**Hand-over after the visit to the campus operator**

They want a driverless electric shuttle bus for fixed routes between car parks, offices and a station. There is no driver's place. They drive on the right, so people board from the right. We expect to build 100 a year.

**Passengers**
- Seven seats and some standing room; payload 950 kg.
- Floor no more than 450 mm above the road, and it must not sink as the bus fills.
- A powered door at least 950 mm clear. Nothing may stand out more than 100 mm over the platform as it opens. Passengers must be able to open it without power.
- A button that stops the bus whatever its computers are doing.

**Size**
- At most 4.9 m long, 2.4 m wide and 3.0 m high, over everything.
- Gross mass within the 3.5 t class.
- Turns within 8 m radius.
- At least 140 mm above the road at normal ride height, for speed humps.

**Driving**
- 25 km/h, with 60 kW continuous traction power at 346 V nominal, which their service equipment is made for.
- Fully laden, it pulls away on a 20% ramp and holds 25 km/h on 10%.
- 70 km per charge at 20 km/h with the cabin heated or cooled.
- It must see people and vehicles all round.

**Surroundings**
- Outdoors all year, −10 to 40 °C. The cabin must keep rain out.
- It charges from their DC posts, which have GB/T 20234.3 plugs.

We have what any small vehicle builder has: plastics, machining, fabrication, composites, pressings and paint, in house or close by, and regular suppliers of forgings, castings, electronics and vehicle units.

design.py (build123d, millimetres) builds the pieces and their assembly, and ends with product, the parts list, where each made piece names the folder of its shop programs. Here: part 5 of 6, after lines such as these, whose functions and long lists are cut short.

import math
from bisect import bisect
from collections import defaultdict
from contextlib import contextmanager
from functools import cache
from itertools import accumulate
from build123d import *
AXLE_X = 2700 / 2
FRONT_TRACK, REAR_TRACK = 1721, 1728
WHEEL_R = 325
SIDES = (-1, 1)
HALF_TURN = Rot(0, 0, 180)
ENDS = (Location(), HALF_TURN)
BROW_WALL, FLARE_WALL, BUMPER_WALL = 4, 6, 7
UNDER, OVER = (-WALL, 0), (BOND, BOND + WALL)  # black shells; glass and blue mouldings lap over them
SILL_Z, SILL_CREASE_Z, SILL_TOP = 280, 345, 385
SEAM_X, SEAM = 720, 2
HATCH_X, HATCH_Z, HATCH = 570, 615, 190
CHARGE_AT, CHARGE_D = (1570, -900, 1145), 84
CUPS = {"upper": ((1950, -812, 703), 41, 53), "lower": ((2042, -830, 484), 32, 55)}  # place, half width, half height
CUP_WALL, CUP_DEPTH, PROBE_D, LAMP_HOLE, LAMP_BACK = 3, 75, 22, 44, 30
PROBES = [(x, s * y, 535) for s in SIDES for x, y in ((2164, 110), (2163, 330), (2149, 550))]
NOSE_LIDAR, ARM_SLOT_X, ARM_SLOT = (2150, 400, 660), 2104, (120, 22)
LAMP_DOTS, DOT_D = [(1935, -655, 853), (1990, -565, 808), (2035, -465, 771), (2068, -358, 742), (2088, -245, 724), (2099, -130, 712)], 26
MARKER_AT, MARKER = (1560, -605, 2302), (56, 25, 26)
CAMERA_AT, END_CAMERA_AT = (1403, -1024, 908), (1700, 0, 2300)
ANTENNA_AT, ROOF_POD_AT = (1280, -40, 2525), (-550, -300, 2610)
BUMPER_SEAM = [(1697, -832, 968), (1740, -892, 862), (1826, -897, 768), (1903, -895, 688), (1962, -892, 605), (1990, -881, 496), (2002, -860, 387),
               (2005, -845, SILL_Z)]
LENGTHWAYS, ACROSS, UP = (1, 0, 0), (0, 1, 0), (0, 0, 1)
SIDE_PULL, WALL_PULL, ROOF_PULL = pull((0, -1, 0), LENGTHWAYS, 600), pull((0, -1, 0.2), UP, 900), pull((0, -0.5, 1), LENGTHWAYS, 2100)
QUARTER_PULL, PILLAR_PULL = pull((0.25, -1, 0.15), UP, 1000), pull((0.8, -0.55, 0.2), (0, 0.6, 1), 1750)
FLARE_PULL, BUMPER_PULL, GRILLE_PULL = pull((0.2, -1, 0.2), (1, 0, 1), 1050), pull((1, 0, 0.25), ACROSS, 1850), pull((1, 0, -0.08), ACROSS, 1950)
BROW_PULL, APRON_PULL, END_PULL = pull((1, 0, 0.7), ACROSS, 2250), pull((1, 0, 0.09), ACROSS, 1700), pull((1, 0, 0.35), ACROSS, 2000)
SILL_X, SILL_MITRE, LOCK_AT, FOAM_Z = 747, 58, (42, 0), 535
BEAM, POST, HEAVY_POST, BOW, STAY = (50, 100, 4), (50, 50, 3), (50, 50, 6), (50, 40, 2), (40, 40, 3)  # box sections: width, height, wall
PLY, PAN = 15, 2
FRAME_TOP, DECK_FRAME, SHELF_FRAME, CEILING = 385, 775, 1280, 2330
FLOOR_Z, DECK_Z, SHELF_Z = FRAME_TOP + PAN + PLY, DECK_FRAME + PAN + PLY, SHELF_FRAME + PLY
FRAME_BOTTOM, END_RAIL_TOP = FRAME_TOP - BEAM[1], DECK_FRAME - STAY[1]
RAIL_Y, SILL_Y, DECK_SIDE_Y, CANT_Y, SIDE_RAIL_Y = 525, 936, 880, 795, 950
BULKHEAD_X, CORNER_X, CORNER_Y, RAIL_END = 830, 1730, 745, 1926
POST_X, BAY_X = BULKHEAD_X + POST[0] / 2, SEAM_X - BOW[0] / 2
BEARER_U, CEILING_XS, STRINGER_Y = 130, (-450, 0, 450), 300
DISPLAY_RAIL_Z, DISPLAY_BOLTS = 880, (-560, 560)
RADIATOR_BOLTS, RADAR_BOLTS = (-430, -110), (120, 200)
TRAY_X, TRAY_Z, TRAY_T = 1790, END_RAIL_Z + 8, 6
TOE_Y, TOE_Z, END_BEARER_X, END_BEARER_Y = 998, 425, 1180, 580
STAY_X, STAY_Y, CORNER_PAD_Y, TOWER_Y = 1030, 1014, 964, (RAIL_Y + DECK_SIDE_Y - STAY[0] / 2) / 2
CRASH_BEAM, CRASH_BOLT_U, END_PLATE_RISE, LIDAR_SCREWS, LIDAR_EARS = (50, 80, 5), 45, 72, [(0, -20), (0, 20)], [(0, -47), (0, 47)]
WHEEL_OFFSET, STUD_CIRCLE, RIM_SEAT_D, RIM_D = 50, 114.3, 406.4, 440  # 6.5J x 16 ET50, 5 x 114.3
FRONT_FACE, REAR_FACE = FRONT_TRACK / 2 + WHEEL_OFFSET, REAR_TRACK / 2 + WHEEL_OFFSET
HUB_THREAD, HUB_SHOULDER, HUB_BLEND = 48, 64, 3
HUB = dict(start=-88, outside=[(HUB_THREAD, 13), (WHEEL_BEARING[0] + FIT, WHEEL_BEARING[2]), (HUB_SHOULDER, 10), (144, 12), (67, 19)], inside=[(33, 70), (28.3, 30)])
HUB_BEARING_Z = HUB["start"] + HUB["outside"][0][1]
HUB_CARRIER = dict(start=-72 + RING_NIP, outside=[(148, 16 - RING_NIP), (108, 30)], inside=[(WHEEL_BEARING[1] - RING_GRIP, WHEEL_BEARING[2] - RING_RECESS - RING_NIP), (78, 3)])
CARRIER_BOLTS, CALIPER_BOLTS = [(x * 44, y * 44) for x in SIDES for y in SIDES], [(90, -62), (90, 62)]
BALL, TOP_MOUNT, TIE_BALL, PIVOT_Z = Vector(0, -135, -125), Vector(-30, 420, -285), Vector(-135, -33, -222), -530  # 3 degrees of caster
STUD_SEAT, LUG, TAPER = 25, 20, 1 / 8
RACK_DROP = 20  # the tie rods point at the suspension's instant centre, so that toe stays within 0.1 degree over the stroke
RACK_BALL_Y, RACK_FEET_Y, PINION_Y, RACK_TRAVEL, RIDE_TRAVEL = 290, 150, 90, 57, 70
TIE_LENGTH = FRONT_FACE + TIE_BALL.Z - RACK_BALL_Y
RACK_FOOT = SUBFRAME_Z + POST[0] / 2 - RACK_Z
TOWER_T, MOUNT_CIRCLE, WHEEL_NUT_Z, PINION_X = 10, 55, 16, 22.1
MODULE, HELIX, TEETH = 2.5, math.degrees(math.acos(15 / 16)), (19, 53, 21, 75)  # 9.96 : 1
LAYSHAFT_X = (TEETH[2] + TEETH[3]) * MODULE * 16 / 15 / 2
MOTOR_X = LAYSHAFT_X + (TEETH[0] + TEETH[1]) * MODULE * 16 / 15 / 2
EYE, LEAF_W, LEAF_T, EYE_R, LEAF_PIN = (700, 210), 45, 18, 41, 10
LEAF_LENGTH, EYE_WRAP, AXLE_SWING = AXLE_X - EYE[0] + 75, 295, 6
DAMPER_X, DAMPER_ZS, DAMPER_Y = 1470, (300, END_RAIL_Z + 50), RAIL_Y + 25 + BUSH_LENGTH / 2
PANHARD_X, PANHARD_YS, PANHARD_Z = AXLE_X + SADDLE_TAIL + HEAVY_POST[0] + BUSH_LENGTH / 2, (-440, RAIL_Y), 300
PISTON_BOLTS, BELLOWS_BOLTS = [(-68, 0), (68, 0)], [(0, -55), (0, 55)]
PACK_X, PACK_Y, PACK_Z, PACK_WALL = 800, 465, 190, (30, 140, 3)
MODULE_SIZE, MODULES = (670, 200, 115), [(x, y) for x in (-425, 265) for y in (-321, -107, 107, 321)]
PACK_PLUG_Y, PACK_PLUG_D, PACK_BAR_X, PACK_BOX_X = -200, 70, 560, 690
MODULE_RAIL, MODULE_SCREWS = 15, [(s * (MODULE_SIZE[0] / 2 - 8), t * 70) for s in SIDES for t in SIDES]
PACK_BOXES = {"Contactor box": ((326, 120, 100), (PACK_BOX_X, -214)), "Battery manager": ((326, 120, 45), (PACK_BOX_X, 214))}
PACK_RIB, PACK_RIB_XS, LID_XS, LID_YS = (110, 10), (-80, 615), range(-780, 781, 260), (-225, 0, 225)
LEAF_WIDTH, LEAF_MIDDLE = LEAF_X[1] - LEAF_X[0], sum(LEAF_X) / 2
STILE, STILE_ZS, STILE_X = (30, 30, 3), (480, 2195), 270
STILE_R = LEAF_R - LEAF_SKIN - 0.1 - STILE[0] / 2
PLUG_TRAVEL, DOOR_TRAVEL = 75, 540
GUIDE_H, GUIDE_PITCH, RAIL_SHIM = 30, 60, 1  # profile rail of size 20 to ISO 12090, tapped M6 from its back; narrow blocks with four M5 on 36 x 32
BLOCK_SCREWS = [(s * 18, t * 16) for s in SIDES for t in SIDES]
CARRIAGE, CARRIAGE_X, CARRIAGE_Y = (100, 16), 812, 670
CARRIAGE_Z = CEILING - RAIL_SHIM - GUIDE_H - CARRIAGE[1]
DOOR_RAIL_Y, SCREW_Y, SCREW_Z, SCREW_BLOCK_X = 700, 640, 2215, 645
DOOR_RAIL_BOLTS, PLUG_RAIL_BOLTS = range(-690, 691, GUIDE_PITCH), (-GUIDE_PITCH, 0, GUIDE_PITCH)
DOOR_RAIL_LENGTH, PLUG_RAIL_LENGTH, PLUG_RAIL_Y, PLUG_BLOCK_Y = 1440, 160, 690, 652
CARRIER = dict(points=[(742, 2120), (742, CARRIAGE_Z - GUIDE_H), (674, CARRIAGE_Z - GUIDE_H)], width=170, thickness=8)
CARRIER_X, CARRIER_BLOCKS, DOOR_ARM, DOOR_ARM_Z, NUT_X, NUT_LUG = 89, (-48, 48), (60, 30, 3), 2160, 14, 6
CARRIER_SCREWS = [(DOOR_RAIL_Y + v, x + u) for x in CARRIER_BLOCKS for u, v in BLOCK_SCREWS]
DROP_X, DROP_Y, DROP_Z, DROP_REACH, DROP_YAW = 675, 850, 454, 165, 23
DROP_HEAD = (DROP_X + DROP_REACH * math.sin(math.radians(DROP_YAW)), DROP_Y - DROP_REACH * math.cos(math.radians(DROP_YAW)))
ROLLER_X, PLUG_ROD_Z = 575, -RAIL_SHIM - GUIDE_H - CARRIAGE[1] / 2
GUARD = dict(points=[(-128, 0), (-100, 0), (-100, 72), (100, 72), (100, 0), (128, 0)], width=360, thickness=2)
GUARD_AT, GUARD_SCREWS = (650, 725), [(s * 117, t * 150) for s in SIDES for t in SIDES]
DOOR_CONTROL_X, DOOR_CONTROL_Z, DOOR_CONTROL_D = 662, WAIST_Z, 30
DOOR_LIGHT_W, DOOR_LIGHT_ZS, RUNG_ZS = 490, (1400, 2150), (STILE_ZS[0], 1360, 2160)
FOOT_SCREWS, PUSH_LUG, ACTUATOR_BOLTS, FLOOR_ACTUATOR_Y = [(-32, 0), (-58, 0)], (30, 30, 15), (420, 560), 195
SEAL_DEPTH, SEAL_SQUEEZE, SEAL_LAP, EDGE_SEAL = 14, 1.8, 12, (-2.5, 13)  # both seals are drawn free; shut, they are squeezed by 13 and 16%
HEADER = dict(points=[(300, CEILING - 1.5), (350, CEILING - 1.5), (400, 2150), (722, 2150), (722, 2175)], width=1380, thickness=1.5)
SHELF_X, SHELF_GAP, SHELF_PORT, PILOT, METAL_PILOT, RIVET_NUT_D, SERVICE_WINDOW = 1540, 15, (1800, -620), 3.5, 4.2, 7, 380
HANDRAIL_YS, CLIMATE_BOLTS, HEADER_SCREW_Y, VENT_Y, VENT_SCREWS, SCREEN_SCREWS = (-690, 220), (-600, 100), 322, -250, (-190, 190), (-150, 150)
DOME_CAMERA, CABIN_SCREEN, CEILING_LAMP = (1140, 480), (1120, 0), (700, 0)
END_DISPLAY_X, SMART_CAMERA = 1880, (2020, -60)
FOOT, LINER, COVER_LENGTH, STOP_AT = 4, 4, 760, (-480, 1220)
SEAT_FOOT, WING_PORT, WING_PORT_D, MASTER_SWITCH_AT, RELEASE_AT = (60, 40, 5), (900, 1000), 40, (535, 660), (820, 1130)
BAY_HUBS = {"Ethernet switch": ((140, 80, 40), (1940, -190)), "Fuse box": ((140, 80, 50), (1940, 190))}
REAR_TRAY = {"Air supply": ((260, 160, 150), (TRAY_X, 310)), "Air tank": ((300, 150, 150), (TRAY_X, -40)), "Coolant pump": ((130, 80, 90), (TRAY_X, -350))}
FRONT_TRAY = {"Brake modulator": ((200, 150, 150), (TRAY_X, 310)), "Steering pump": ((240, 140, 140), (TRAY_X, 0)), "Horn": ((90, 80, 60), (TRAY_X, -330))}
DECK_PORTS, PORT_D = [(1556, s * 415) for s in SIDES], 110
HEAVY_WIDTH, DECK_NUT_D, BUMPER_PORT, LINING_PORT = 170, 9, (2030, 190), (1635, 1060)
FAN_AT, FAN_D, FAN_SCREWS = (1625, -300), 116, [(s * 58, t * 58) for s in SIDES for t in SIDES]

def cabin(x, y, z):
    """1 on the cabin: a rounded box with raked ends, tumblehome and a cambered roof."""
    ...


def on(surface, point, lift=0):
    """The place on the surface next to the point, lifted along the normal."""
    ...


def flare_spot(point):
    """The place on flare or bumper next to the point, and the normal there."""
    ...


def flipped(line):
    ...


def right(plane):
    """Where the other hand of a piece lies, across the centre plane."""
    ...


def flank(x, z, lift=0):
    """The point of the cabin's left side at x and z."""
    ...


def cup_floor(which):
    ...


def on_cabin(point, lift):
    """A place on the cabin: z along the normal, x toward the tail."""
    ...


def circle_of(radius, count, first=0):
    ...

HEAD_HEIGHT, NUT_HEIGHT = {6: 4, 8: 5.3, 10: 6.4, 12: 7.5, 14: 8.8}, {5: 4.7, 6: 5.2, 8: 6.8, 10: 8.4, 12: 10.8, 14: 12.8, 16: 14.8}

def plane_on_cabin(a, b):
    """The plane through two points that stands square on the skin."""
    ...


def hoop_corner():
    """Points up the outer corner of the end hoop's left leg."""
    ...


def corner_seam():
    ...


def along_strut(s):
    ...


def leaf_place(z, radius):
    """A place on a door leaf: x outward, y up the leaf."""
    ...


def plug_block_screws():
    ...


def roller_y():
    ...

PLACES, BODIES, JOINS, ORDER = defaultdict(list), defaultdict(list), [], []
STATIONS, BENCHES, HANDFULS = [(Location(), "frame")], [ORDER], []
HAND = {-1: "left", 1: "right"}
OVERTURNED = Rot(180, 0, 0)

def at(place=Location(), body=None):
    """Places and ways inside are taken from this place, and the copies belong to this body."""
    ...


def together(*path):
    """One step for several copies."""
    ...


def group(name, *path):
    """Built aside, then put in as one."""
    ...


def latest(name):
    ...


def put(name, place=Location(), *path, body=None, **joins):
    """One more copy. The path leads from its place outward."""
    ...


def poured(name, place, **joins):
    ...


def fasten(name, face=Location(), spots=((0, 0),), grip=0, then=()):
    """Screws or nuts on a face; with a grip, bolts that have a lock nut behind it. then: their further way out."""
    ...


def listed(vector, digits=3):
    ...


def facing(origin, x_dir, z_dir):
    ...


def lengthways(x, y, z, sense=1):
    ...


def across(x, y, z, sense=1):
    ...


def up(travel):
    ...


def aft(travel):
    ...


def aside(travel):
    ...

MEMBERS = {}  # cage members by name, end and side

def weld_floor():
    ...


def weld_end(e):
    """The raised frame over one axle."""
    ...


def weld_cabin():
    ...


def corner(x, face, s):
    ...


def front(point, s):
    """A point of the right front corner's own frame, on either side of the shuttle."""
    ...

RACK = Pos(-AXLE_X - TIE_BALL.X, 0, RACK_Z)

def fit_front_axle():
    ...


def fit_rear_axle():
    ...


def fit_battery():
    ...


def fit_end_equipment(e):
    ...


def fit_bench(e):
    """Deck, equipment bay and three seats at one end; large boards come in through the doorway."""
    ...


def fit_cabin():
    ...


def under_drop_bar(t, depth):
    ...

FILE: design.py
def fit_door():
    underside = Pos(0, 0, CARRIAGE_Z) * OVERTURNED
    with at(body="carriage"), group("door carriage", (0, -100, -400), aft(3200)):
        put("Carriage beam", lengthways(-CARRIAGE_X, CARRIAGE_Y, CARRIAGE_Z + CARRIAGE[1] / 2))
        with together(up(-50)):
            put("Door rail", Pos(0, DOOR_RAIL_Y, CARRIAGE_Z))
            for t, leaf in LEAVES.items():
                for x in CARRIER_BLOCKS:
                    put("Door block", Pos(t * CARRIER_X + x, DOOR_RAIL_Y, CARRIAGE_Z), body=leaf)
        fasten("Screw M6x25", Pos(0, DOOR_RAIL_Y, CARRIAGE_Z + CARRIAGE[1]), [(x, 0) for x in DOOR_RAIL_BOLTS])
        for x in CEILING_XS[::2]:
            with at(Pos(x, 0, CEILING - RAIL_SHIM) * Rot(0, 0, 90)):
                with together(up(50)):
                    put("Plug rail", Pos(PLUG_RAIL_Y, 0), body="frame")
                    put("Plug block", Pos(PLUG_BLOCK_Y, 0))
                put("Rail shim", Pos(PLUG_RAIL_Y, 0), up(50), body="frame")
        fasten("Screw M5x22", underside, [(x, -y) for x, y in plug_block_screws()])
        with together(aside(-50)):
            put("Plug actuator", Pos(0, 0, CEILING), body="frame")
            put("Plug rod", across(0, 0, CEILING + PLUG_ROD_Z))
    fasten("Screw M6x50", Pos(0, 0, CEILING + STAY[1]), [(0, y) for y in ACTUATOR_BOLTS] + [(x, PLUG_RAIL_Y + y) for x in CEILING_XS[::2] for y in PLUG_RAIL_BOLTS])
    for t, leaf in LEAVES.items():
        head = Pos(t * DROP_HEAD[0], DROP_HEAD[1], CARRIAGE_Z) * ENDS[t > 0] * OVERTURNED
        with at(body="carriage"):
            with group(f"{leaf} drop bar", (0, -120, -35), aft(-t * 400), aside(900)):
                bar = put("Drop bar", Pos(t * DROP_X, DROP_Y) * Rot(0, 0, t * DROP_YAW))
                put("Drop bar foot", under_drop_bar(t, 0), up(-50), weld=bar)
                put("Drop bar foot", head, up(50), weld=bar)
            fasten("Screw M8x20", head * Pos(0, 0, 8), FOOT_SCREWS)
    with at(Pos(0, SCREW_Y, SCREW_Z), "carriage"):
        with together((0, -40, -400), aft(3000)):
            put("Door motor", Pos(SCREW_BLOCK_X, 0))
            put("Screw bearing", Pos(-SCREW_BLOCK_X, 0) * HALF_TURN)
            put("Door screw", lengthways(0, 0, 0), body="door screw")
            for t, leaf in LEAVES.items():
                put("Door nut", lengthways(t * NUT_X, 0, 0, t), body=leaf)
        fasten("Screw M6x25", Pos(0, 0, CARRIAGE_Z + CARRIAGE[1] - SCREW_Z), [(t * SCREW_BLOCK_X, s * 11) for s in SIDES for t in SIDES])
    beds = MEMBERS["beds"] = {(e, s): poured("Side bed", end * Pos(SEAM_X, 0) * ENDS[s > 0], glue=MEMBERS["hoops"][e]) for e, end in enumerate(ENDS) for s in SIDES}
    with group("door portal", aside(400)):
        surround = put("Door surround", HALF_TURN * WALL_PULL.location, glue=(beds[1, -1], beds[0, 1]))
        put("Portal seal", Location(), aside(-300), glue=surround)
        for name, t in (("Door button", 1), ("Outside release", -1)):
            hang(name, HALF_TURN * through(WALL_PULL, flank(t * DOOR_CONTROL_X, DOOR_CONTROL_Z)), 100, glue=surround)
    for t, leaf in LEAVES.items():
        with at(body=leaf):
            with group(leaf, aside(PLUG_TRAVEL), up(-70), aside(600)):
                with at(Pos(t * LEAF_MIDDLE, 0)):
                    stile = put("Door stile", Pos(-t * STILE_X, 0))
                    with together(aside(200)):
                        rungs = [put("Door rung", leaf_place(z, STILE_R) * Pos(0, STILE[1] / 2, STILE[1] / 2 - STILE_X), weld=stile) for z in RUNG_ZS]
                    outer = put("Door stile", Pos(t * STILE_X, 0), aft(t * 50), weld=rungs)
                    put("Door track", leaf_place(STILE_ZS[0], STILE_R) * HALF_TURN, up(-50), weld=rungs[0])
                arm = put("Door arm", facing((t * (LEAF_MIDDLE - STILE_X), CARRIER["points"][0][0], DOOR_ARM_Z), UP, ACROSS), aside(-120), weld=stile)
                carrier = put("Door carrier", Pos(t * CARRIER_X, 0) * Rot(0, 0, 90), aside(-120), weld=arm)
                put("Nut lug", lengthways(t * (NUT_X - NUT_LUG / 2) - NUT_LUG / 2, 0, 0), aside(-150), weld=carrier)
                with at(Pos(t * LEAF_MIDDLE, 0)):
                    skin = put("Door skin", Location(), aside(200), glue=(stile, outer))
                    put("Door pane", Location(), aside(200), glue=skin)
                put("Edge seal", Pos(t * sum(EDGE_SEAL) / 2, 0), aft(-t * 50), glue=skin)
            fasten("Screw M5x14", Pos(t * CARRIER_X, 0, CARRIAGE_Z - GUIDE_H - CARRIER["thickness"]) * Rot(0, 0, 90) * OVERTURNED, CARRIER_SCREWS, then=[up(400)])
            fasten("Screw M5x16", lengthways(t * (NUT_X + 8), SCREW_Y, SCREW_Z, t), [(0, s * 17) for s in SIDES],
                   then=[(-t * 40, 0, 40), aside(-400), up(3000)])
            with at(body="carriage"), group(f"{leaf} guide", up(-20), (-t * 300, -300, 0), up(1300)):
                arm = put("Roller arm", under_drop_bar(t, 8))
                put("Push lug", across(t * DROP_X, DROP_Y - 20, FLOOR_Z - PLUG_ROD_Z, -1), aside(-30), weld=arm)
                put("Door roller", Pos(t * ROLLER_X, roller_y(), DROP_Z - 8), up(30))
        with at(body="carriage"):
            fasten("Screw M8x16", Pos(t * DROP_X, DROP_Y, DROP_Z) * ENDS[t < 0], FOOT_SCREWS, then=[aft(-200), up(1400)])
        with at(Pos(t * DROP_X, FLOOR_ACTUATOR_Y, FLOOR_Z) * Rot(0, 180, 0)):
            with together(aside(-300), up(-1300)):
                put("Plug actuator")
                put("Plug rod", across(0, 0, PLUG_ROD_Z), body="carriage")
            fasten("Screw M6x30", Pos(0, 0, PLY + PAN), [(0, y) for y in ACTUATOR_BOLTS])
        with at(Pos(t * GUARD_AT[0], GUARD_AT[1], FLOOR_Z)):
            with group(f"{leaf} actuator guard", aside(-400), up(1300)):
                guard = put("Actuator guard")
                put("Guard end", across(0, -GUARD["width"] / 2, 0, -1), aside(-50), weld=guard)
            fasten("Tapping screw 4.8x16", Pos(0, 0, GUARD["thickness"]), GUARD_SCREWS, then=[up(100), aside(-300), up(900)])
    put("Door header", Rot(0, 0, 90), up(-40), (0, -150, -310), aft(3000))
    fasten("Screw M5x16", Pos(0, HEADER_SCREW_Y, CEILING - HEADER["thickness"]) * OVERTURNED, [(x, 0) for x in CEILING_XS], then=[up(400)])


def hands(name, plane):
    """The left and the right copy of a panel: name, place and side."""
    return (name + " a", plane.location, -1), (name + " b", right(plane), 1)


def either_side(plane):
    """A flat piece serves on the right side turned over: place and side."""
    return (plane.location, -1), (right(plane) * OVERTURNED, 1)


def hang(name, place, travel=500, **joins):
    """A panel or fitting that comes along its own z."""
    with at(place):
        return put(name, Location(), up(travel), **joins)


def through(plane, point):
    return plane.location * Pos(plane.to_local_coords(point))


def fit_skirt(e):
    level, flares, laps = DECK_FRAME - STAY[1] / 2, [], []
    for (name, place, s), (window, _, _) in zip(hands(("Flare", "Camera flare")[e], FLARE_PULL), hands("Lidar window", FLARE_PULL)):
        pads = [hang("Flare pad", across(STAY_X, s * STAY_Y, level, s), 50, glue=MEMBERS["stay", e, s]),
                hang("Flare pad", across(POST_X, s * TOE_Y, TOE_Z, s), 50, glue=MEMBERS["toe", e, s]),
                put("Corner pad", Pos(CORNER_X, s * CORNER_PAD_Y, level) * (Location() if s > 0 else OVERTURNED), aside(s * 100), glue=MEMBERS["end beam", e])]
        flares.append(hang(name, place, glue=pads))
        if not e:
            hang(window, place, 100, glue=flares[-1])
        for point in (BUMPER_SEAM[1], BUMPER_SEAM[-2]):
            spot, normal = (Vector(v.X, -s * v.Y, v.Z) for v in flare_spot(point))
            laps.append(put("Flare pad", facing(spot - normal * FLARE_WALL, Vector(UP).cross(normal), -normal), normal * -30, (600, -s * 300, 0), glue=flares[-1]))
        if e:
            spot, normal = (Vector(v.X, -s * v.Y, v.Z) for v in flare_spot(CAMERA_AT))
            hang("Side camera", facing(spot + normal * 0.05, Vector(UP).cross(normal) * -s, normal), 100, glue=flares[-1])
    with at(Pos(0, 0, FOAM_Z)), together(aft(200)):
        foam = [put(name, turn * Pos(0, 0, -12.5), glue=MEMBERS["crash beam", e])
                for name in ("Bumper foam", "Corner foam") for turn in (Location(), OVERTURNED)]
    with group(f"{END_NAMES[e]} bumper", aft(600)):
        skin = put(("Bumper", "Nose bumper")[e], BUMPER_PULL.location, glue=foam + laps)
        hang("Grille", GRILLE_PULL.location, 100, glue=skin)
        for spot in PROBES:
            hang("Probe", through(BUMPER_PULL, Vector(spot)), 100, glue=skin)
        for name, place, s in hands("Reflex lens", BUMPER_PULL):
            hang(name, place, 300, glue=skin)
            hang(f"Corner ledge {name[-1]}", place, 300, glue=skin)
            for which, lamp in zip(CUPS, (("Stop lamp", "Headlamp")[e], "Indicator")):
                x, y, z = cup_floor(which).position
                floor = place * Pos(x, -s * y, z)
                recess = hang(f"{which.title()} cup {name[-1]}", floor, 300, glue=skin)
                hang(lamp, floor * Pos(0, 0, CUP_WALL) * ENDS[s > 0], 300, glue=recess)


def fit_hatch(side):
    with at(HATCH_PLACE):
        with together(up(-100)):
            put("Fixed hinge leaf", Pos(HINGE_X, 0), glue=side)
            leaf = put("Moving hinge leaf", Pos(HINGE_X, 0), body="hatch")
        with at(body="hatch"):
            hatch = put("Hatch", Location(), up(100), glue=leaf)
            with at(Pos(*LOCK_AT)), together(up(100)):
                put("Lock barrel", glue=hatch)
                put("Lock plug", body="lock")
        with at(Pos(*LOCK_AT), "lock"):
            put("Lock cam", Location(), up(-50))
            fasten("Screw M5x8", Pos(0, 0, -16) * OVERTURNED)


def fit_skin():
    beds = MEMBERS["beds"]
    roof_beds = [poured("Roof bed", end * Pos(SEAM_X, 0), glue=hoop) for end, hoop in zip(ENDS, MEMBERS["hoops"])]
    beads = [poured("Shelf bead", end, glue=MEMBERS["shelves", e]) for e, end in enumerate(ENDS)]
    deck_beads = [poured("Deck bead", end, glue=MEMBERS["deck", e]) for e, end in enumerate(ENDS)]
    leg = plane_on_cabin(hoop_corner()[0], hoop_corner()[-1])
    pillar_beds = {(e, s): poured("Pillar bed", end * place, glue=MEMBERS["end hoop", e]) for e, end in enumerate(ENDS) for place, s in either_side(leg)}
    with group("left side", aside(-400)):
        walls = [put("Side panel", WALL_PULL.location, glue=(beds[0, -1], beds[1, 1])), latest("Door surround")]
        fit_hatch(walls[0])
    quarters = {}
    for e, end in enumerate(ENDS):
        with at(end):
            put("Sill", lengthways(0, -SILL_Y - BEAM[0] / 2, SILL_Z, -1), aside(-200), glue=MEMBERS["sill", 2 * e - 1])
            for (name, place, s), (pane, glazing, _) in zip(hands("Quarter panel", QUARTER_PULL), hands("Quarter pane", SIDE_PULL)):
                quarters[e, s] = hang("Charge quarter panel" if (e, s) == (0, 1) else name, place, glue=(beds[e, s], beads[e]))
                hang(pane, glazing, glue=quarters[e, s])
    hang("Charge inlet", right(Plane(through(QUARTER_PULL, Vector(CHARGE_AT)))), 200, glue=quarters[0, 1])
    hang("Side pane", SIDE_PULL.location, glue=walls[0])
    hang("Display glass", SIDE_PULL.location, glue=walls[0])
    hang("Display surround", SIDE_PULL.location, glue=(walls[0], quarters[0, -1], quarters[1, 1]))
    for e, end in enumerate(ENDS):
        with at(end), group(f"{END_NAMES[e]} end cap", (1000, 0, 250)):
            apron = put("Apron", APRON_PULL.location, glue=(beads[e], deck_beads[e]))
            pillars = [hang(name, place, glue=(apron, quarters[e, s], pillar_beds[e, s])) for name, place, s in hands("Pillar", PILLAR_PULL)]
            brow = hang("Brow", BROW_PULL.location, -900, glue=pillars)
            hang("End pane", END_PULL.location, glue=(apron, brow))
            hang("End camera", on_cabin(END_CAMERA_AT, -0.2), 100, glue=brow)
            for name, place, _ in hands(("Tail lamp", "Position lamp")[e], Plane(on_cabin(MARKER_AT, 4))):
                hang(name, place, 100, glue=brow)
            for spot in LAMP_DOTS + flipped(LAMP_DOTS):
                hang("Lamp dot", through(APRON_PULL, on(cabin, spot)), 200, glue=apron)
        for place, s in either_side(plane_on_cabin(*corner_seam())):
            poured("Seam bead", end * place, glue=(apron, quarters[e, s]))
    for e, end in enumerate(ENDS):
        roof = hang("Roof half", end * ROOF_PULL.location, glue=(*roof_beds, walls[e], quarters[e, -1], quarters[1 - e, 1]))
        hang(("Antenna", "Puck antenna")[e], end * on_cabin(ANTENNA_AT, OVER[1] + 0.05), 100, glue=roof)
        hang("Roof pod", end * on_cabin(ROOF_POD_AT, OVER[1] + 0.05), 100, glue=roof)
    poured("Ridge bead", Location(), glue=("Roof half-1", "Roof half-2"))
    for s in SIDES:
        with at(HALF_TURN * Pos(NOSE_LIDAR[0], s * NOSE_LIDAR[1], NOSE_LIDAR[2])):
            put("Lidar", Location(), aft(200))
            fasten("Screw M5x12", Pos(0, 0, FOOT), LIDAR_EARS)


def fit_wheels():
    for x, face, end in ((-AXLE_X, FRONT_FACE, "front"), (AXLE_X, REAR_FACE, "rear")):
        for s, side in HAND.items():
            with at(corner(x, face, s), f"{end} {side} wheel"):
                with together(up(400)):
                    wheel = put("Wheel")
                    put("Tyre", Pos(0, 0, -WHEEL_OFFSET))
                with together(up(200)):
                    put("Wheel cap", press=wheel)
                    for spot in circle_of(STUD_CIRCLE / 2, 5):
                        put("Wheel nut", Pos(*spot, WHEEL_NUT_Z))


END_NAMES, LEAVES = ("rear", "front"), {-1: "front leaf", 1: "rear leaf"}
HATCH_PLACE, HINGE_X = on_cabin(flank(HATCH_X, HATCH_Z), 0), -HATCH / 2 - 3


def at_both_ends(work):
    for e, end in enumerate(ENDS):
        with at(end):
            work(e)


def plan_assembly():
    weld_floor()
    at_both_ends(weld_end)
    weld_cabin()
    fit_front_axle()
    fit_rear_axle()
    at_both_ends(fit_end_equipment)
    at_both_ends(fit_bench)
    fit_cabin()
    fit_door()
    fit_battery()
    at_both_ends(fit_skirt)
    fit_skin()
    fit_wheels()


# ---------------------------------------------------------------- the product
BLUE, BLACK, CHASSIS = "#3a5fb4 paint", "#0d0e10 paint", "#1c1d1f paint"
MADE = [
    ("structural steel S355", CHASSIS, "Floor rail, Cross beam, Floor bearer, Outrigger, Post, End rail, Kick post, Deck beam, Deck end beam, Deck side, Deck bearer, Flare stay, "
     "Main hoop, End hoop, Roof rail, Ceiling bearer, End stringer, Waist rail, Waist beam, Side rail, Side brace, Jack post, Jack foot, End plate, Crash beam, Tow post, Tow eye, "
     "Strut tower, Spring plate, Leaf hanger, Panhard hanger, Pack bar, Subframe cross tube, Subframe side tube, Subframe upright, Subframe pad, Rack bearer, Arm lug, Lower arm, "
     "Bush sleeve, Axle flange, Axle tube, Axle end, Saddle cheek, Leaf pad, Clamp plate, Spring seat, Panhard bracket, Panhard rod, Panhard stay, Wheel housing, Belt bar, Toe stay, "
     "End bearer, Bearer drop, Subframe sleeve, Eye sleeve, Crash sleeve, Rack sleeve, Cooler sleeve, Display sleeve, Ceiling sleeve, Crash knee, Seat bar, Motor stay, "
     "Clevis block, Clevis cheek"),
    ("mild steel S235", "zinc steel", "Rail shim"),
    ("silicone", "grey rubber", "Lid liner"),
    ("structural steel S355", BLACK, "Door stile, Door rung, Door track, Door arm, Door carrier, Nut lug"),
    ("mild steel S235", CHASSIS, "Lidar bracket, Lidar arm, Front tray, Rear tray, Back bracket, Bulkhead, Floor pan, Rear deck pan, Front deck pan"),
    ("mild steel S235", "light grey paint", "Seat pan, Seat base, Seat cheek, Seat foot"),
    ("steel C45", "zinc steel", "Hub carrier, U bolt"),
    ("steel C45", "steel", "Lay spacer"),
    ("alloy steel 42CrMo4", "blackened steel", "Hub, Half shaft, Left knuckle, Right knuckle, Guide leaf"),
    ("case-hardening steel 16MnCr5", "steel", "Rotor shaft, Rotor spacer, Layshaft, Lay wheel, Crown wheel"),
    ("aluminium A356", "aluminium", "Gear case"),

    ("aluminium 6061-T6", "aluminium", "Bearing cover, Drive shield, Motor housing, Water jacket, Hose nipple, End shield, Pack floor, Pack side, Pack front, Pack plug wall, "
     "Pack rib, Module rail, Pack flange, Carriage beam, Drop bar, Drop bar foot, Roller arm, Push lug, Door tread"),
    ("aluminium 5052-H32", "aluminium", "Pack lid, Computer tray"),
    ("aluminium 5052-H32", BLACK, "Door skin"),
    ("aluminium 6063-T6", "yellow paint", "Handrail"),
    ("ABS", BLACK, "Side panel, Door surround, Quarter panel a, Quarter panel b, Charge quarter panel, Brow, Apron, Hatch, Grille"),
    ("ABS", BLUE, "Roof half, Pillar a, Pillar b, Flare a, Flare b, Camera flare a, Camera flare b, Bumper, Nose bumper, Display surround, Sill"),
    ("ABS", BLUE, "Upper cup a, Upper cup b, Lower cup a, Lower cup b"),
    ("resin", BLUE, "Corner ledge a, Corner ledge b"),
    ("ABS", "light grey plastic", "Wall lining, Headliner, Vent panel, Pillar cover"),
    ("aluminium 5052-H32", "light grey paint", "Door header, Actuator guard, Guard end"),
    ("plywood", "dark grey paint", "Floor board, Rear deck, Front deck, Side lining, Back wall, Shelf half"),
    ("foam", "#2b3440 plastic", "Seat cushion, Seat back"),
    ("foam", "black plastic", "Bumper foam, Corner foam, Corner baffle"),
    ("FR4", "green plastic", "Control board"),
]


def thread(d, pitch, start, end, male=False):
    return {"male": male, "d": d, "pitch": pitch, "from": listed(start), "to": listed(end)}


def tapped(d, spots, start, end, male=False):
    return [thread(d, PITCH[d], (*spot, start), (*spot, end), male) for spot in spots]


PITCH = {3: 0.5, 5: 0.8, 6: 1, 8: 1.25, 10: 1.5, 12: 1.75, 14: 2, 16: 2, 20: 1, 48: 1.5}
NUT_GRAMS = {8: 5, 10: 11, 12: 17, 14: 26, 16: 38}
MIDDLE = [(0, 0)]
THREADS = {
    "Hub": tapped(HUB_THREAD, MIDDLE, HUB["start"], HUB_BEARING_Z, True), "Hub nut": tapped(HUB_THREAD, MIDDLE, -10, 0),
    "Hub carrier": tapped(12, CARRIER_BOLTS, HUB_CARRIER["start"], -56), **{f"Nut M{d}": tapped(d, MIDDLE, 0, NUT_HEIGHT[d]) for d in NUT_GRAMS},
    "Wheel stud": [thread(14, 1.5, (0, 0, 34), (0, 0, 0), True)], "Wheel nut": [thread(14, 1.5, (0, 0, 0), (0, 0, 20))],
    **{name: tapped(12, CALIPER_BOLTS, -72, -54) for name in ("Front caliper", "Rear caliper")},
    **{name: tapped(16, MIDDLE, STUD_SEAT + LUG + 22, STUD_SEAT + LUG - 2, True) for name in ("Ball stud", "Tie rod stud")},
    "Strut mount": tapped(10, circle_of(MOUNT_CIRCLE, 3, 90), 44, 22, True), "Rack housing": tapped(12, [(0, s * RACK_FEET_Y) for s in SIDES], RACK_FOOT, RACK_FOOT + 19),
    "Spring bellows": tapped(10, BELLOWS_BOLTS, 0, -15), "Shaft nut": tapped(20, MIDDLE, -8, 0),
    **{name: tapped(12, MIDDLE, -14, 0, True) for name in ("Breather", "Oil plug")},
    "Rivet nut": tapped(5, MIDDLE, 0, -12), "Deck nut": tapped(6, MIDDLE, 0, -14), "Resolver socket": tapped(8, MIDDLE, -12, 0, True), "Earth stud": tapped(8, MIDDLE, 18, 6, True),
    **{name: tapped(8, [(0, y) for y in RADIATOR_BOLTS], 0, -15) for name in ("Radiator", "Condenser")},
    **{name: tapped(5, BLOCK_SCREWS, -GUIDE_H, 8 - GUIDE_H) for name in ("Plug block", "Door block")},
    **{name: tapped(6, [(x, 0) for x in xs], 0, -11) for name, xs in (("Plug rail", PLUG_RAIL_BOLTS), ("Door rail", DOOR_RAIL_BOLTS))},
    **{name: tapped(6, [(0, s * 11) for s in SIDES], CARRIAGE_Z - SCREW_Z, CARRIAGE_Z - SCREW_Z - 16) for name in ("Door motor", "Screw bearing")},
    "Door roller": tapped(6, MIDDLE, -8, 0, True), "Plug actuator": tapped(6, [(0, y) for y in ACTUATOR_BOLTS], 0, -14), "Plug rod": tapped(8, MIDDLE, 634, 620, True),
    "Climate unit": tapped(6, [(x, y) for x in CEILING_XS[::2] for y in CLIMATE_BOLTS], 0, 14),
    "Lock plug": tapped(5, MIDDLE, -16, -7), "Radar": tapped(8, [(0, y) for y in RADAR_BOLTS], 0, -15), "Corner lidar": tapped(5, LIDAR_SCREWS, 0, 10),
    "Side display": tapped(8, [(x, 0) for x in DISPLAY_BOLTS], 0, 15),
}
STEEL, IRON, ALLOY = ("steel", "steel"), ("steel", "black paint"), ("aluminium", "aluminium")
RUBBER, PLASTIC, DARK_GLASS = ("rubber", "black rubber"), ("PC", "black plastic"), ("glass", "#0c1114 plastic")
# What is bought: its name in the catalogue, and for each of its parts the material, finish and grams.
BOUGHT = {
    "alloy wheel 6.5J x 16 ET50 with tyre 215/60R16C and pressure sensor": {"Wheel": ("aluminium", "#c9ccd0 paint", 10500), "Tyre": (*RUBBER, 12500)},
    "wheel centre cap 52": {"Wheel cap": ("ABS", "black plastic", 25)},
    "knurled wheel stud M14x1.5": {"Wheel stud": (*STEEL, 78)},
    "wheel nut M14x1.5": {"Wheel nut": ("steel", "zinc steel", 38)},
    "vented brake disc 296 x 24": {"Brake disc": ("cast iron", "cast iron", 7600)},
    "floating brake caliper 54": {"Front caliper": (*IRON, 4800)},
    "floating brake caliper 54 with parking motor 24 V 150 W": {"Rear caliper": (*IRON, 5400)},
    "sealed double-row wheel bearing DAC498846 with speed ring": {"Wheel bearing inner": (*STEEL, 400), "Wheel bearing outer": (*STEEL, 650)},
    "wheel-speed sensor 8 x 50 with clamping sleeve": {"Wheel sensor": ("PA6", "black plastic", 20)},
    **{f"nylon-insert lock nut ISO 7040 M{d}, class 10": {f"Nut M{d}": ("steel", "zinc steel", grams)} for d, grams in NUT_GRAMS.items()},
    "self-locking ring nut M48x1.5": {"Hub nut": (*STEEL, 130)},
    "self-locking ring nut M20x1": {"Shaft nut": (*STEEL, 25)},
    "support ring DIN 988 S, 48 x 60 x 3": {"Hub washer": (*STEEL, 24)},
    "spring pin ISO 8752, 6 x 60": {"Hub pin": (*STEEL, 8)},
    "air strut, a levelling cylinder of 115 effective bore, 10 bar and 140 stroke, with top mount and height sensor": {
        "Left strut body": (*IRON, 5000), "Right strut body": (*IRON, 5000), "Strut bellows": (*IRON, 2800), "Strut mount": (*STEEL, 1200)},
    "bolt-on ball joint 35 with 1 : 8 taper": {"Ball joint": (*IRON, 450), "Ball stud": (*STEEL, 280)},
    "rubber-metal bush 14 x 36 x 56": {"Bush": (*RUBBER, 130)},
    "rubber-metal bush 14 x 64 x 50": {"Leaf bush": (*RUBBER, 330)},
    "hydraulic steering rack 9 kN with tie rods and worm servo 24 V 400 W": {
        "Rack housing": (*ALLOY, 4200), "Rack bar": (*STEEL, 3000), "Steering pinion": (*STEEL, 300), "Steering servo": (*ALLOY, 5500), "Tie rod": (*IRON, 850),
        "Tie rod stud": (*STEEL, 190)},
    "bevel differential gearbox 3200 N m with sealed side gears": {"Differential": (*STEEL, 9500), "Side gear": (*STEEL, 450)},
    "taper roller bearing 32010": {"Taper bearing inner": (*STEEL, 100), "Taper bearing outer": (*STEEL, 270)},
    "shim DIN 988, 63 x 80 x 1": {"Shim": (*STEEL, 15)},
    "taper roller bearing 30206": {"Shaft bearing inner": (*STEEL, 60), "Shaft bearing outer": (*STEEL, 170)},
    "shim DIN 988, 50 x 62 x 1": {"Shaft shim": (*STEEL, 8)},
    "sealed ball bearing 6305": {"End bearing inner": (*STEEL, 58), "End bearing outer": (*STEEL, 172)},
    "parallel key DIN 6885 A 12 x 8 x 28": {"Lay key": (*STEEL, 19)},
    "parallel key DIN 6885 A 8 x 7 x 100": {"Rotor key": (*STEEL, 43)},
    "frameless permanent-magnet motor 210 x 150, 346 V 60 kW, with thermistors as thermal protector": {"Stator": ("steel", "copper", 25000), "Rotor": (*STEEL, 14500)},
    "frameless resolver 20 x 62": {"Resolver rotor": (*STEEL, 90), "Resolver stator": (*STEEL, 160)},
    "FKM lip seal 38 x 52 x 7": {"Motor seal": ("rubber FKM", "black rubber", 12)},
    "NBR lip seal 50 x 70 x 10": {"Axle seal": ("rubber NBR", "black rubber", 28)},
    "gear case breather M12": {"Breather": ("brass", "brass", 40)},
    "oil plug M12 with captive copper washer": {"Oil plug": ("steel", "zinc steel", 24)},
    "keyed eight-pole sensor socket M8": {"Resolver socket": ("brass", "chrome", 12)},
    "earth stud M8 for welding": {"Earth stud": (*STEEL, 14)},
    "flush rivet nut M5": {"Rivet nut": ("steel", "zinc steel", 2)},
    "flush rivet nut M6": {"Deck nut": ("steel", "zinc steel", 4)},
    "three-phase terminal box 400 V 300 A with lid, gasket and glands": {"Terminal box": ("PA6", "orange plastic", 320)},
    "air spring, a rolling-lobe cylinder 164, 10 bar, with height sensor": {"Spring piston": ("PA6", "black plastic", 900), "Spring bellows": (*RUBBER, 1500)},
    "telescopic damper 46 x 385": {"Damper tube": (*IRON, 1700), "Damper rod": (*STEEL, 600), "Damper sleeve": (*STEEL, 90)},
    "heated NMC lithium module 43.2 V 122.4 Ah with thermistors": {"Cell module": (*ALLOY, 32000)},
    "contactor box 400 V 350 A with fuse, precharge and insulation monitor": {"Contactor box": (*PLASTIC, 4500)},
    "battery manager for 96 cells with protection": {"Battery manager": (*PLASTIC, 1200)},
    "keyed battery socket 400 V 350 A with signal pins": {"Pack plug": ("PA6", "orange plastic", 450)},
    "battery breather with burst membrane 40": {"Pack vent": ("PA6", "black plastic", 40)},
    "water-cooled inverter 346 V 100 kW with CAN and two-channel safe torque off": {"Inverter": (*ALLOY, 11000)},
    "fused distribution box 346 V 350 A with two charge contactors": {"Distribution box": (*ALLOY, 10000)},
    "DC converter 346 V to 24 V 3 kW": {"Converter": (*ALLOY, 5000)},
    "driving computer 24 V 250 W": {"Computer": ("aluminium", "dark grey paint", 6000)},
    "domain controller 24 V 60 W with Ethernet and three CAN buses": {"Domain controller": (*ALLOY, 2500)},
    "sealed lead battery 24 V 33 Ah with 150 A terminal fuse": {"Auxiliary battery": ("PP", "black plastic", 21000)},
    "Ethernet switch with 5G router 24 V 15 W and fused supply on its sensor ports": {"Ethernet switch": (*ALLOY, 500)},
    "electronic fuse and relay box 24 V 150 A with CAN and motor bridges": {"Fuse box": (*PLASTIC, 600)},
    "satellite-inertial unit 24 V 5 W": {"Inertial unit": (*ALLOY, 500)},
    "air compressor 24 V 400 W with dryer and valve block": {"Air supply": (*ALLOY, 7500)},
    "air tank 4 l 12 bar": {"Air tank": (*IRON, 3200)},
    "coolant pump 24 V 80 W": {"Coolant pump": (*PLASTIC, 1000)},
    "coolant header tank 0.5 l with pressure cap": {"Coolant tank": ("PP", "white plastic", 350)},
    "brake-by-wire modulator 24 V 600 W with wired emergency input": {"Brake modulator": (*ALLOY, 6500)},
    "hydraulic steering pump 24 V 900 W": {"Steering pump": (*IRON, 7000)},
    "horn and reversing buzzer 24 V 40 W": {"Horn": (*PLASTIC, 400)},
    "radiator with fan 24 V 120 W": {"Radiator": ("aluminium", "black paint", 4200)},
    "condenser with fan 24 V 120 W": {"Condenser": ("aluminium", "black paint", 4200)},
    "climate unit 346 V 3 kW with heater and cut-out": {"Climate unit": ("PP", "dark grey plastic", 48000)},
    "radar 77 GHz 24 V 7 W on its bracket": {"Radar": (*PLASTIC, 750)},
    "all-round lidar 24 V 12 W": {"Lidar": ("aluminium", "black paint", 550)},
    "solid-state lidar 120 x 90 degrees, 24 V 10 W": {"Corner lidar": ("aluminium", "black paint", 330)},
    "ultrasonic probe 22": {"Probe": ("PC", BLUE, 15)},
    "surround camera in its pod 2 W": {"Side camera": (*PLASTIC, 90)},
    "surround camera 36 mm 2 W": {"End camera": (*PLASTIC, 30)},
    "smart camera 24 V 5 W": {"Smart camera": (*PLASTIC, 250)},
    "dome camera 24 V 3 W": {"Dome camera": ("PC", "white plastic", 280)},
    "GNSS antenna on its mast": {"Antenna": ("PC", "#46507a plastic", 550)},
    "GNSS puck antenna": {"Puck antenna": (*PLASTIC, 40)},
    "5G roof antenna": {"Roof pod": ("PC", BLUE, 180)},
    "LED display 1250 x 300, 24 V 120 W": {"Side display": ("aluminium", "black paint", 9000)},
    "LED display 640 x 130, 24 V 30 W": {"End display": (*PLASTIC, 2200)},
    "passenger display 19 inch 24 V 25 W": {"Cabin display": (*PLASTIC, 2600)},
    "LED ceiling lamp 24 V 6 W": {"Ceiling lamp": ("PC", "white plastic", 180)},
    "LED button lamp 26, 24 V 1 W": {"Lamp dot": ("PC", "dark grey plastic", 20)},
    "LED dipped-beam headlamp module 60, 24 V 20 W, with aiming screws": {"Headlamp": ("aluminium", "chrome", 250)},
    "LED stop, tail and reversing lamp 60 with smoked lens, 24 V 5 W": {"Stop lamp": ("PC", "#241418 plastic", 90)},
    "LED direction indicator 55 with clear lens, 24 V 4 W": {"Indicator": ("PC", "#b9b0b4 plastic", 80)},
    **{f"LED {kind.lower()} 24 V 2 W, {side}": {f"{kind} {hand}": ("PC", finish, 70)}
       for kind, finish in (("Tail lamp", "red plastic"), ("Position lamp", "white plastic")) for hand, side in zip("ab", HAND.values())},
    **{f"{what}, {side}": {f"{kind} {hand}": part} for hand, side in zip("ab", HAND.values()) for kind, what, part in (
        ("Reflex lens", "smoked reflex reflector", (*PLASTIC, 20)), ("Lidar window", "infrared filter glass 2 mm", (*DARK_GLASS, 45)),
        ("Quarter pane", "toughened privacy glass 5 mm, quarter", (*DARK_GLASS, 9600)))},
    "toughened privacy glass 5 mm, side": {"Side pane": (*DARK_GLASS, 17500)},
    "toughened privacy glass 5 mm, door": {"Door pane": (*DARK_GLASS, 6600)},
    "toughened smoked glass 3 mm": {"Display glass": (*DARK_GLASS, 2600)},
    "laminated glass 5 mm, end": {"End pane": ("glass", "smoked glass", 22000)},
    "DC inlet GB/T 20234.3 with flap": {"Charge inlet": (*PLASTIC, 900)},
    "two-channel emergency stop button": {"Stop button": ("PC", "red plastic", 200)},
    "two-channel safety relay 24 V 3 W with force-guided instant and delayed contacts, in its case": {"Safety relay": (*PLASTIC, 400)},
    "master switch 24 V": {"Master switch": ("PA6", "red plastic", 90)},
    "emergency door release with three Bowden cables": {"Door release": ("PA6", "red plastic", 220)},
    "outside emergency door release with Bowden cable": {"Outside release": ("PA6", "red plastic", 90)},
    "sealed door button 24 V": {"Door button": ("PC", "green plastic", 40)},
    "door button 24 V in its wall case": {"Inside button": ("PC", "green plastic", 50)},
    # the membranes of the grommets, which are pierced for each cable, are not drawn
    "EPDM membrane grommet 110": {"Deck grommet": ("rubber EPDM", "black rubber", 38)},
    "EPDM membrane grommet 40, long": {"Bumper grommet": ("rubber EPDM", "black rubber", 12)},
    "fan 120 with finger guard, 24 V 7 W, 180 m3/h": {"Bay fan": (*PLASTIC, 300)},
    "push-in inspection cover 130": {"Service cover": ("PP", "dark grey plastic", 80)},
    "EPDM membrane grommet 40": {"Wing grommet": ("rubber EPDM", "black rubber", 6)},
    "glass hammer in its holder": {"Glass hammer": ("ABS", "red plastic", 170)},
    "concealed hinge 60": {"Fixed hinge leaf": (*IRON, 25), "Moving hinge leaf": (*IRON, 22)},
    "cam lock 19": {"Lock barrel": ("zinc", "chrome", 35), "Lock plug": ("zinc", "chrome", 20)},
    "cranked lock cam 68": {"Lock cam": (*STEEL, 24)},
    "profile rail 20 x 160 with block and end stops": {"Plug rail": (*STEEL, 360), "Plug block": (*STEEL, 300)},
    "profile rail 20 x 1440 with four blocks and end stops": {"Door rail": (*STEEL, 3200), "Door block": (*STEEL, 300)},
    "right- and left-hand ball screw 12 x 20 with bearings and gear motor 24 V 120 W": {
        "Door motor": (*IRON, 2100), "Screw bearing": (*ALLOY, 180), "Door screw": (*STEEL, 1150), "Door nut": (*STEEL, 170)},
    "ball-screw linear actuator 24 V 60 W, 500 N, 75 stroke, with encoder, force sensor, holding brake and cable release": {"Plug actuator": (*ALLOY, 1300), "Plug rod": (*STEEL, 280)},
    "stud roller 16, M6": {"Door roller": (*STEEL, 26)},
    "hollow EPDM meeting seal 16 x 15.5 with sensitive edge": {"Edge seal": ("rubber EPDM", "black rubber", 280)},
    "hollow EPDM portal seal 14 x 36 with moulded corners and sensitive edge": {"Portal seal": ("rubber EPDM", "black rubber", 1400)},
    **{f"polyurethane panel adhesive, {name.lower()}": {name: (*RUBBER, grams)}
       for name, grams in (("Side bed", 1500), ("Roof bed", 500), ("Ridge bead", 750), ("Shelf bead", 400), ("Deck bead", 400), ("Pillar bed", 600), ("Seam bead", 10),
                           ("Flare pad", 20), ("Corner pad", 50))},
    "lap belt with retractor": {"Seat belt": ("PA6", "black plastic", 650)},
}
STANDARDS = {"Bolt": "ISO4017", "Screw": "ISO4762", "Tapping": "TAPPING"}


def pieces():
    table = {name: {"folder": name.lower().replace(" ", "_"), "material": material, "finish": finish} for material, finish, names in MADE for name in names.split(", ")}
    table |= {name: {"bought": what, **dict(zip(("material", "finish", "grams"), part))} for what, parts in BOUGHT.items() for name, part in parts.items()}
    table |= {"Dowel": {"bought": "ISO2338 6x20"}, "Leaf pin": {"bought": "ISO2338 10x40"}, "Standoff": {"bought": "STANDOFF M3x10"}}
    for name, threads in THREADS.items():
        table[name]["threads"] = threads
    return {name: table.get(name) or {"bought": f"{STANDARDS[name.split()[0]]} {name.split()[-1]}"} for name in PLACES}


def joint(name, kind, on, moves, place, axis, span=None, **words):
    return {"name": name, "type": kind, "on": on, "moves": moves, "at": listed(place), "axis": listed(Vector(axis).normalized(), 6), **({"range": span} if span else {}), **words}


def loop(first, second, place, axis, **words):
    return {"between": [first, second], "at": listed(place), "axis": listed(axis), **words}


def mechanism():
    joints, loops = [], []
    joints += [joint("steering", "slide", "frame", "rack", RACK.position, ACROSS, [-RACK_TRAVEL, RACK_TRAVEL]),
               joint("steering pinion", "hinge", "frame", "pinion", RACK.position + (PINION_X, PINION_Y), UP)]
    for s, side in HAND.items():
        pivot = front(TOP_MOUNT, s) - front(BALL, s)
        joints += [joint(f"{side} arm", "hinge", "frame", f"{side} arm", front((0, BALL.Y, PIVOT_Z), s), LENGTHWAYS),
                   joint(f"{side} steering pivot", "ball", f"{side} arm", f"{side} knuckle", front(BALL, s), pivot),
                   joint(f"{side} strut", "slide", f"{side} knuckle", f"{side} strut", front(along_strut(400), s), pivot, [-RIDE_TRAVEL, RIDE_TRAVEL]),
                   joint(f"{side} tie rod", "ball", "rack", f"{side} tie rod", RACK.position + (0, s * RACK_BALL_Y), (0, TIE_LENGTH, s * RACK_DROP)),
                   joint(f"front {side} wheel", "hinge", f"{side} knuckle", f"front {side} wheel", front((0, 0, -WHEEL_OFFSET), s), ACROSS)]
        loops += [loop(f"{side} strut", "frame", front(TOP_MOUNT, s), UP, type="ball"), loop(f"{side} tie rod", f"{side} knuckle", front(TIE_BALL, s), UP, type="ball")]
    # The rear axle also rolls, by bending its two guide leaves
    joints += [joint("rear suspension", "hinge", "frame", "rear axle", (EYE[0], 0, EYE[1]), ACROSS, [-AXLE_SWING, AXLE_SWING]),
               *(joint(name, "hinge", "rear axle", name, (AXLE_X - x, 0, WHEEL_R), ACROSS) for name, x in (("differential", 0), ("layshaft", LAYSHAFT_X), ("rotor", MOTOR_X))),
               joint("Panhard rod", "ball", "frame", "Panhard rod", (PANHARD_X, PANHARD_YS[1], PANHARD_Z), LENGTHWAYS)]
    loops += [loop("Panhard rod", "rear axle", (PANHARD_X, PANHARD_YS[0], PANHARD_Z), LENGTHWAYS, type="slot", along=ACROSS)]  # the give of the bushes
    for s, side in HAND.items():
        foot, head = ((DAMPER_X, s * DAMPER_Y, z) for z in DAMPER_ZS)
        joints += [joint(f"rear {side} wheel", "hinge", "rear axle", f"rear {side} wheel", (AXLE_X, s * REAR_TRACK / 2, WHEEL_R), ACROSS),
                   joint(f"{side} damper eye", "hinge", "rear axle", f"{side} damper", foot, ACROSS),
                   joint(f"{side} damper", "slide", f"{side} damper", f"{side} damper rod", Vector(foot) + up(220), UP)]
        loops += [loop(f"{side} damper rod", "frame", head, ACROSS)]
    hatch = Plane(HATCH_PLACE)
    joints += [joint("door plug", "slide", "frame", "carriage", (0, CARRIAGE_Y, CEILING), ACROSS, [0, PLUG_TRAVEL]),
               joint("door", "slide", "carriage", LEAVES[1], (CARRIER_X, DOOR_RAIL_Y, CARRIAGE_Z), LENGTHWAYS, [0, DOOR_TRAVEL], after={"door plug": PLUG_TRAVEL}),
               joint("second leaf", "slide", "carriage", LEAVES[-1], (-CARRIER_X, DOOR_RAIL_Y, CARRIAGE_Z), (-1, 0, 0), [0, DOOR_TRAVEL]),
               joint("door screw", "hinge", "carriage", "door screw", (0, SCREW_Y, SCREW_Z), LENGTHWAYS),
               joint("hatch", "hinge", "frame", "hatch", hatch.from_local_coords((HINGE_X, 0)), -hatch.y_dir, [0, 90], after={"lock": 90}, holds_by="hand"),
               joint("lock", "hinge", "hatch", "lock", hatch.from_local_coords(LOCK_AT), hatch.z_dir, [0, 90], holds_by=["Lock barrel-1", "Lock plug-1"])]
    return {"joints": joints, "loops": loops}


COUPLES = [
    {"follows": "steering pinion", "drive": "steering", "ratio": -7.2, "between": ["Steering pinion-1", "Rack bar-1"], "unit": True},
    {"follows": "layshaft", "drive": "differential", "ratio": -TEETH[3] / TEETH[2], "between": ["Layshaft-1", "Crown wheel-1"]},
    {"follows": "rotor", "drive": "layshaft", "ratio": -TEETH[1] / TEETH[0], "between": ["Rotor shaft-1", "Lay wheel-1"]},
    # The differential lets the wheels differ in a bend; they are coupled as when running straight
    {"follows": "rear left wheel", "drive": "differential", "ratio": 1, "between": ["Side gear-1", "Differential-1"], "unit": True},
    {"follows": "rear right wheel", "drive": "differential", "ratio": 1, "between": ["Side gear-2", "Differential-1"], "unit": True},
    {"follows": "door screw", "drive": "door", "ratio": -18, "between": ["Door screw-1", "Door nut-2"], "unit": True},
    {"follows": "second leaf", "drive": "door screw", "ratio": -1 / 18, "between": ["Door nut-1", "Door screw-1"], "unit": True},
]
DRIVES = [
    {"joint": "differential", "by": ["Stator-1", "Rotor-1"], "rated": 1580, "peak": 3190, "speed": 1470, "brake": True},  # the brake is the two parking calipers
    {"joint": "steering", "by": ["Steering servo-1", "Steering pinion-1"], "rated": 8000, "peak": 9000, "speed": 55},  # the servo turns the valve, the pump's oil pushes
    {"joint": "left strut", "by": ["Left strut body-1", "Strut bellows-1"], "rated": 10300, "peak": 12400, "speed": 12},
    {"joint": "right strut", "by": ["Right strut body-1", "Strut bellows-2"], "rated": 10300, "peak": 12400, "speed": 12},
    {"joint": "rear suspension", "by": ["Spring bellows-1", "Spring piston-1"], "rated": 12000, "peak": 15000, "speed": 1},  # both air springs together
    {"joint": "door plug", "by": ["Plug actuator-1", "Plug rod-1"], "rated": 1500, "peak": 2100, "speed": 40, "brake": True},  # three actuators together
    {"joint": "door", "by": ["Door motor-1", "Door screw-1"], "rated": 150, "peak": 400, "speed": 180},
]
SHOW = [
    {"move": {"differential": -260, "steering": 50, "left strut": -14, "right strut": -14}, "seconds": 1.5},
    {"move": {"differential": -520, "steering": -50}, "seconds": 1.5},
    {"move": {"steering": 0, "left strut": -40, "right strut": -40, "rear suspension": -3.5}, "seconds": 1},
    {"move": {"door plug": PLUG_TRAVEL}, "seconds": 0.8},
    {"move": {"door": DOOR_TRAVEL}, "seconds": 1.6},
]
ORANGE, SHEATH, AIR_LINE, EARTH = "orange plastic", "black rubber", "blue plastic", "green plastic"
UNDER_DECK, OVER_CEILING, ON_AXLE = END_RAIL_TOP - 30, CEILING + STAY[1] + 15, "rear axle"


def cable(d, finish, *corners):
    """A run from corner to corner, with bends of three diameters and more. A corner on a moving body starts with that body's name."""
    frame, through = STATIONS[-1][0], []
    bodies = [corner[0] if isinstance(corner, tuple) and isinstance(corner[0], str) else "frame" for corner in corners]
    points = [(frame * Pos(*tuple(corner)[-3:])).position for corner in corners]
    for k, (a, b) in enumerate(zip(points, points[1:])):
        way, last = (b - a).normalized(), k == len(points) - 2
        cut = min(4 * d + 4, (b - a).length * (0.48 if k and not last else 0.9))
        through += [[bodies[k], listed(a + way * cut * bool(k), 1), listed(way)], [bodies[k + 1], listed(b - way * cut * (not last), 1), listed(way)]]
    return {"d": d, "finish": finish, "through": through}


def plug(units, name, along=0, lead=40, k=0):
    """From the socket of a unit on a deck or under a tray, straight out toward the cabin."""
    (_, width, height), *places = units[name]
    x, y, z = places[k][0] - width / 2 - 14, places[k][1] + along, min(height, 70) / 2
    y, z = (-y, TRAY_Z - z) if units in (REAR_TRAY, FRONT_TRAY) else (y, DECK_Z + z)
    return [(x, y, z), (x - lead, y, z)]


def hub(name, pin, height=110):
    """From a top-entry socket of the switch or the fuse box up to the loom."""
    (_, width, tall), (x, y) = BAY_HUBS[name]
    return [(x - width / 2 - 7, y + 6 * pin, DECK_Z + z) for z in (tall - 10, height)]


def far_end(*corners):
    return [(-x, -y, z) for x, y, z in corners]


def port(s, u, v, above=240):
    """Down from the loom through a port of the deck."""
    return [(DECK_PORTS[0][0] + u, s * DECK_PORTS[1][1] + v, z) for z in (DECK_Z + above, UNDER_DECK)]


def trunk(lane):
    """From under the rear deck over the end rail, along the left sill and up to the front deck."""
    x, inner, outer = 935 + lane, lane - 400, lane - 690
    half = [(1160, inner, UNDER_DECK), (x, inner, END_RAIL_TOP + 20), (x, outer, END_RAIL_TOP + 20), (x, outer, 262)]
    return half + [(-x, y, z) for x, y, z in half[::-1]]


def up_the_pillar(s, lane):
    x, y = SHELF_PORT[0] + lane, -s * SHELF_PORT[1]
    return [(x + 70, s * 420, DECK_Z + 250), (x, y, DECK_Z + 300), (x, y, 1360), (x - 62, s * 715, 1470), (1478 + lane, s * 705, 2120), (1400 + lane, s * 560, 2290)]


def over_the_ceiling(y):
    return 1300, y, OVER_CEILING


def drop(name, pin, y, z=630):
    """From the switch or the fuse box down through the deck, and across behind the bumper."""
    x, v = BUMPER_PORT[0] + 6 * math.copysign(pin % 2, pin), BAY_HUBS[name][1][1] + 1.5 * pin
    return [*hub(name, pin), (x, v, DECK_Z + 110), (x, v, z + pin), (x, y, z + pin)]


def from_hub(d, name, pin, units, unit, along, height, lead=40, k=0):
    """Over the units of a bay to the socket of one of them."""
    socket_, bend = plug(units, unit, along, lead, k)
    return cable(d, SHEATH, *hub(name, pin, height), (*bend[:2], DECK_Z + height), bend, socket_)


def end_cables():
    """Sensors, lamps and displays of one end."""
    inward, runs = -BUMPER_PULL.z_dir, []
    both = lambda s, *points: [(x, -s * y, z) for x, y, z in points]
    for s in SIDES:
        for pin, which in enumerate(CUPS, 1):
            back = (BUMPER_PULL.location * cup_floor(which)).position + inward * (LAMP_BACK - 12)
            runs += [cable(4, SHEATH, *drop("Fuse box", pin * s, s * 600), (1900, s * 715, 620), *both(s, back + aside(70), back + aside(LAMP_HOLE / 2)))]
        runs += [cable(3, SHEATH, *drop("Fuse box", 3 * s, -s * spot[1]), *both(s, *(Vector(spot) + inward * d for d in (70, 28)))) for spot in PROBES[:3]]
        runs += [cable(4, SHEATH, *hub("Fuse box", 0.5 * s, 260), (FAN_AT[0], -s * FAN_AT[1], 1150), (FAN_AT[0], -s * FAN_AT[1], SHELF_Z - 34))]
        for spot in LAMP_DOTS:
            back, behind = (on(cabin, spot) - APRON_PULL.z_dir * d for d in (9, 40))
            lead = [*hub("Fuse box", 4 * s, 130), (2000, s * 300, DECK_Z + 130)] if spot[2] > DECK_Z else drop("Fuse box", 4 * s, s * 230, 680)
            runs += [cable(3, SHEATH, *lead, *both(s, (behind.X - 20, behind.Y, lead[-1][2]), behind - aft(20), back))]
        runs += [cable(4, SHEATH, *hub("Fuse box", 5 * s, 200), *up_the_pillar(s, 0)[:5], *both(s, *(on(cabin, MARKER_AT, lift) for lift in (-60, 0))))]
    runs += [cable(6, SHEATH, *hub("Fuse box", -7.5), *hub("Ethernet switch", 7.5)[::-1]),
             cable(5, SHEATH, *hub("Ethernet switch", 4.5, 200), *up_the_pillar(1, 24), over_the_ceiling(380), (-ROOF_POD_AT[0], 380, OVER_CEILING), (-ROOF_POD_AT[0], 380, 2594),
                   (-ROOF_POD_AT[0], 305, 2594), *far_end(on(cabin, ROOF_POD_AT, OVER[1] - 14))),
             cable(6, SHEATH, *drop("Ethernet switch", 5, 310), (2058, 310, 450), (2058, 225, 450)),
             cable(6, SHEATH, *drop("Fuse box", -7, -510), (2030, -510, 408), (1915, -510, 408), (1915, -365, 408)),
             cable(5, SHEATH, *hub("Ethernet switch", -5, 200), *up_the_pillar(-1, 8), (1520, -300, 2330), *(on(cabin, END_CAMERA_AT, lift) for lift in (-50, 0))),
             cable(5, SHEATH, *hub("Ethernet switch", -4, 200), *up_the_pillar(-1, -8), (1380, -300, 2400), (1345, -40, 2472),
                   *(on(cabin, ANTENNA_AT, lift) for lift in (-28, OVER[1] - 14))),
             cable(6, SHEATH, *hub("Fuse box", -6, 200), *up_the_pillar(-1, 16)[:3], (END_DISPLAY_X, -420, 1325), (END_DISPLAY_X, -320, 1325))]
    for lane, source, spot in ((-10, hub("Ethernet switch", 3, 200), DOME_CAMERA), (-5, hub("Fuse box", 6, 200), CABIN_SCREEN), (5, hub("Fuse box", 7, 200), CEILING_LAMP)):
        runs += [cable(5, SHEATH, *source, *up_the_pillar(1, lane), over_the_ceiling(480 + lane), (*spot, OVER_CEILING), (*spot, CEILING - LINER))]
    return runs


def through_the_wing(s, lane=0):
    y, z = WING_PORT[0], WING_PORT[1] + lane
    return [(1840, s * 600, z + 70), (LINING_PORT[0], s * 680, z + 60), (LINING_PORT[0], s * 795, z + 45), (880, s * y, z), (790, s * y, z), (720, s * 938, z), (660, s * 938, z)]


def under_the_guard(s, y):
    """Down beside the bulkhead, and in at the open end of an actuator's guard."""
    return [(810, s * 880, 600), (800, s * 910, FLOOR_Z + 62), (722, s * 910, FLOOR_Z + 62), (715, s * 860, FLOOR_Z + 62), (715, s * y, FLOOR_Z + 62)]


def to_floor_actuator(s, x):
    low, y = FLOOR_Z + 25, FLOOR_ACTUATOR_Y + 400
    return cable(5, SHEATH, *hub("Fuse box", 6.5, 200), *through_the_wing(s)[:5], *under_the_guard(s, y - 30), (x, s * (y - 35), low), (x, s * y, low))


def pack_cables():
    """Orange cable links chain the eight modules; a sense lead joins each to the battery manager."""
    top, reach = PACK_Z + MODULE_SIZE[2], MODULE_SIZE[0] / 2 - 44
    link = lambda d, finish, *spots: cable(d, finish, spots[0], *((*spot[:2], top + 16) for spot in spots), spots[-1])
    contactor, manager = (PACK_Z + MODULE_RAIL + size[2] for size, _ in PACK_BOXES.values())
    posts = [(PACK_BOX_X, -321, contactor)]
    for row, (_, y) in enumerate(MODULES[:4]):
        posts += [(x + u, y, top) for x, _ in MODULES[::4] for u in (-reach, reach)][::1 if row % 2 else -1]
    posts += [(PACK_BOX_X - 40, -70, contactor)]
    runs = [link(4, ORANGE, *ends) for ends in zip(posts[::2], posts[1::2])]
    runs += [link(3, SHEATH, (x + reach, y + 60, top), (PACK_RIB_XS[1] + 25, y + 60), (PACK_BOX_X, 130 + 20 * k, manager)) for k, (x, y) in enumerate(MODULES)]
    return runs + [cable(5, SHEATH, (PACK_BOX_X, 51, PACK_Z + 40), (PACK_BOX_X, -51, PACK_Z + 40)),
                   cable(6, SHEATH, (PACK_BOX_X + 60, 100, PACK_Z + 45), (PACK_X - 20, 60, PACK_Z + 45), (PACK_X - 20, PACK_PLUG_Y + PACK_PLUG_D / 2, PACK_Z + 45)),
                   cable(5, SHEATH, (PACK_BOX_X + 60, PACK_PLUG_Y, PACK_Z + 69), (PACK_X - 25, PACK_PLUG_Y, PACK_Z + 69)),
                   cable(16, ORANGE, (PACK_BOX_X + 60, PACK_PLUG_Y, PACK_Z + 45), (PACK_X - 25, PACK_PLUG_Y, PACK_Z + 45))]
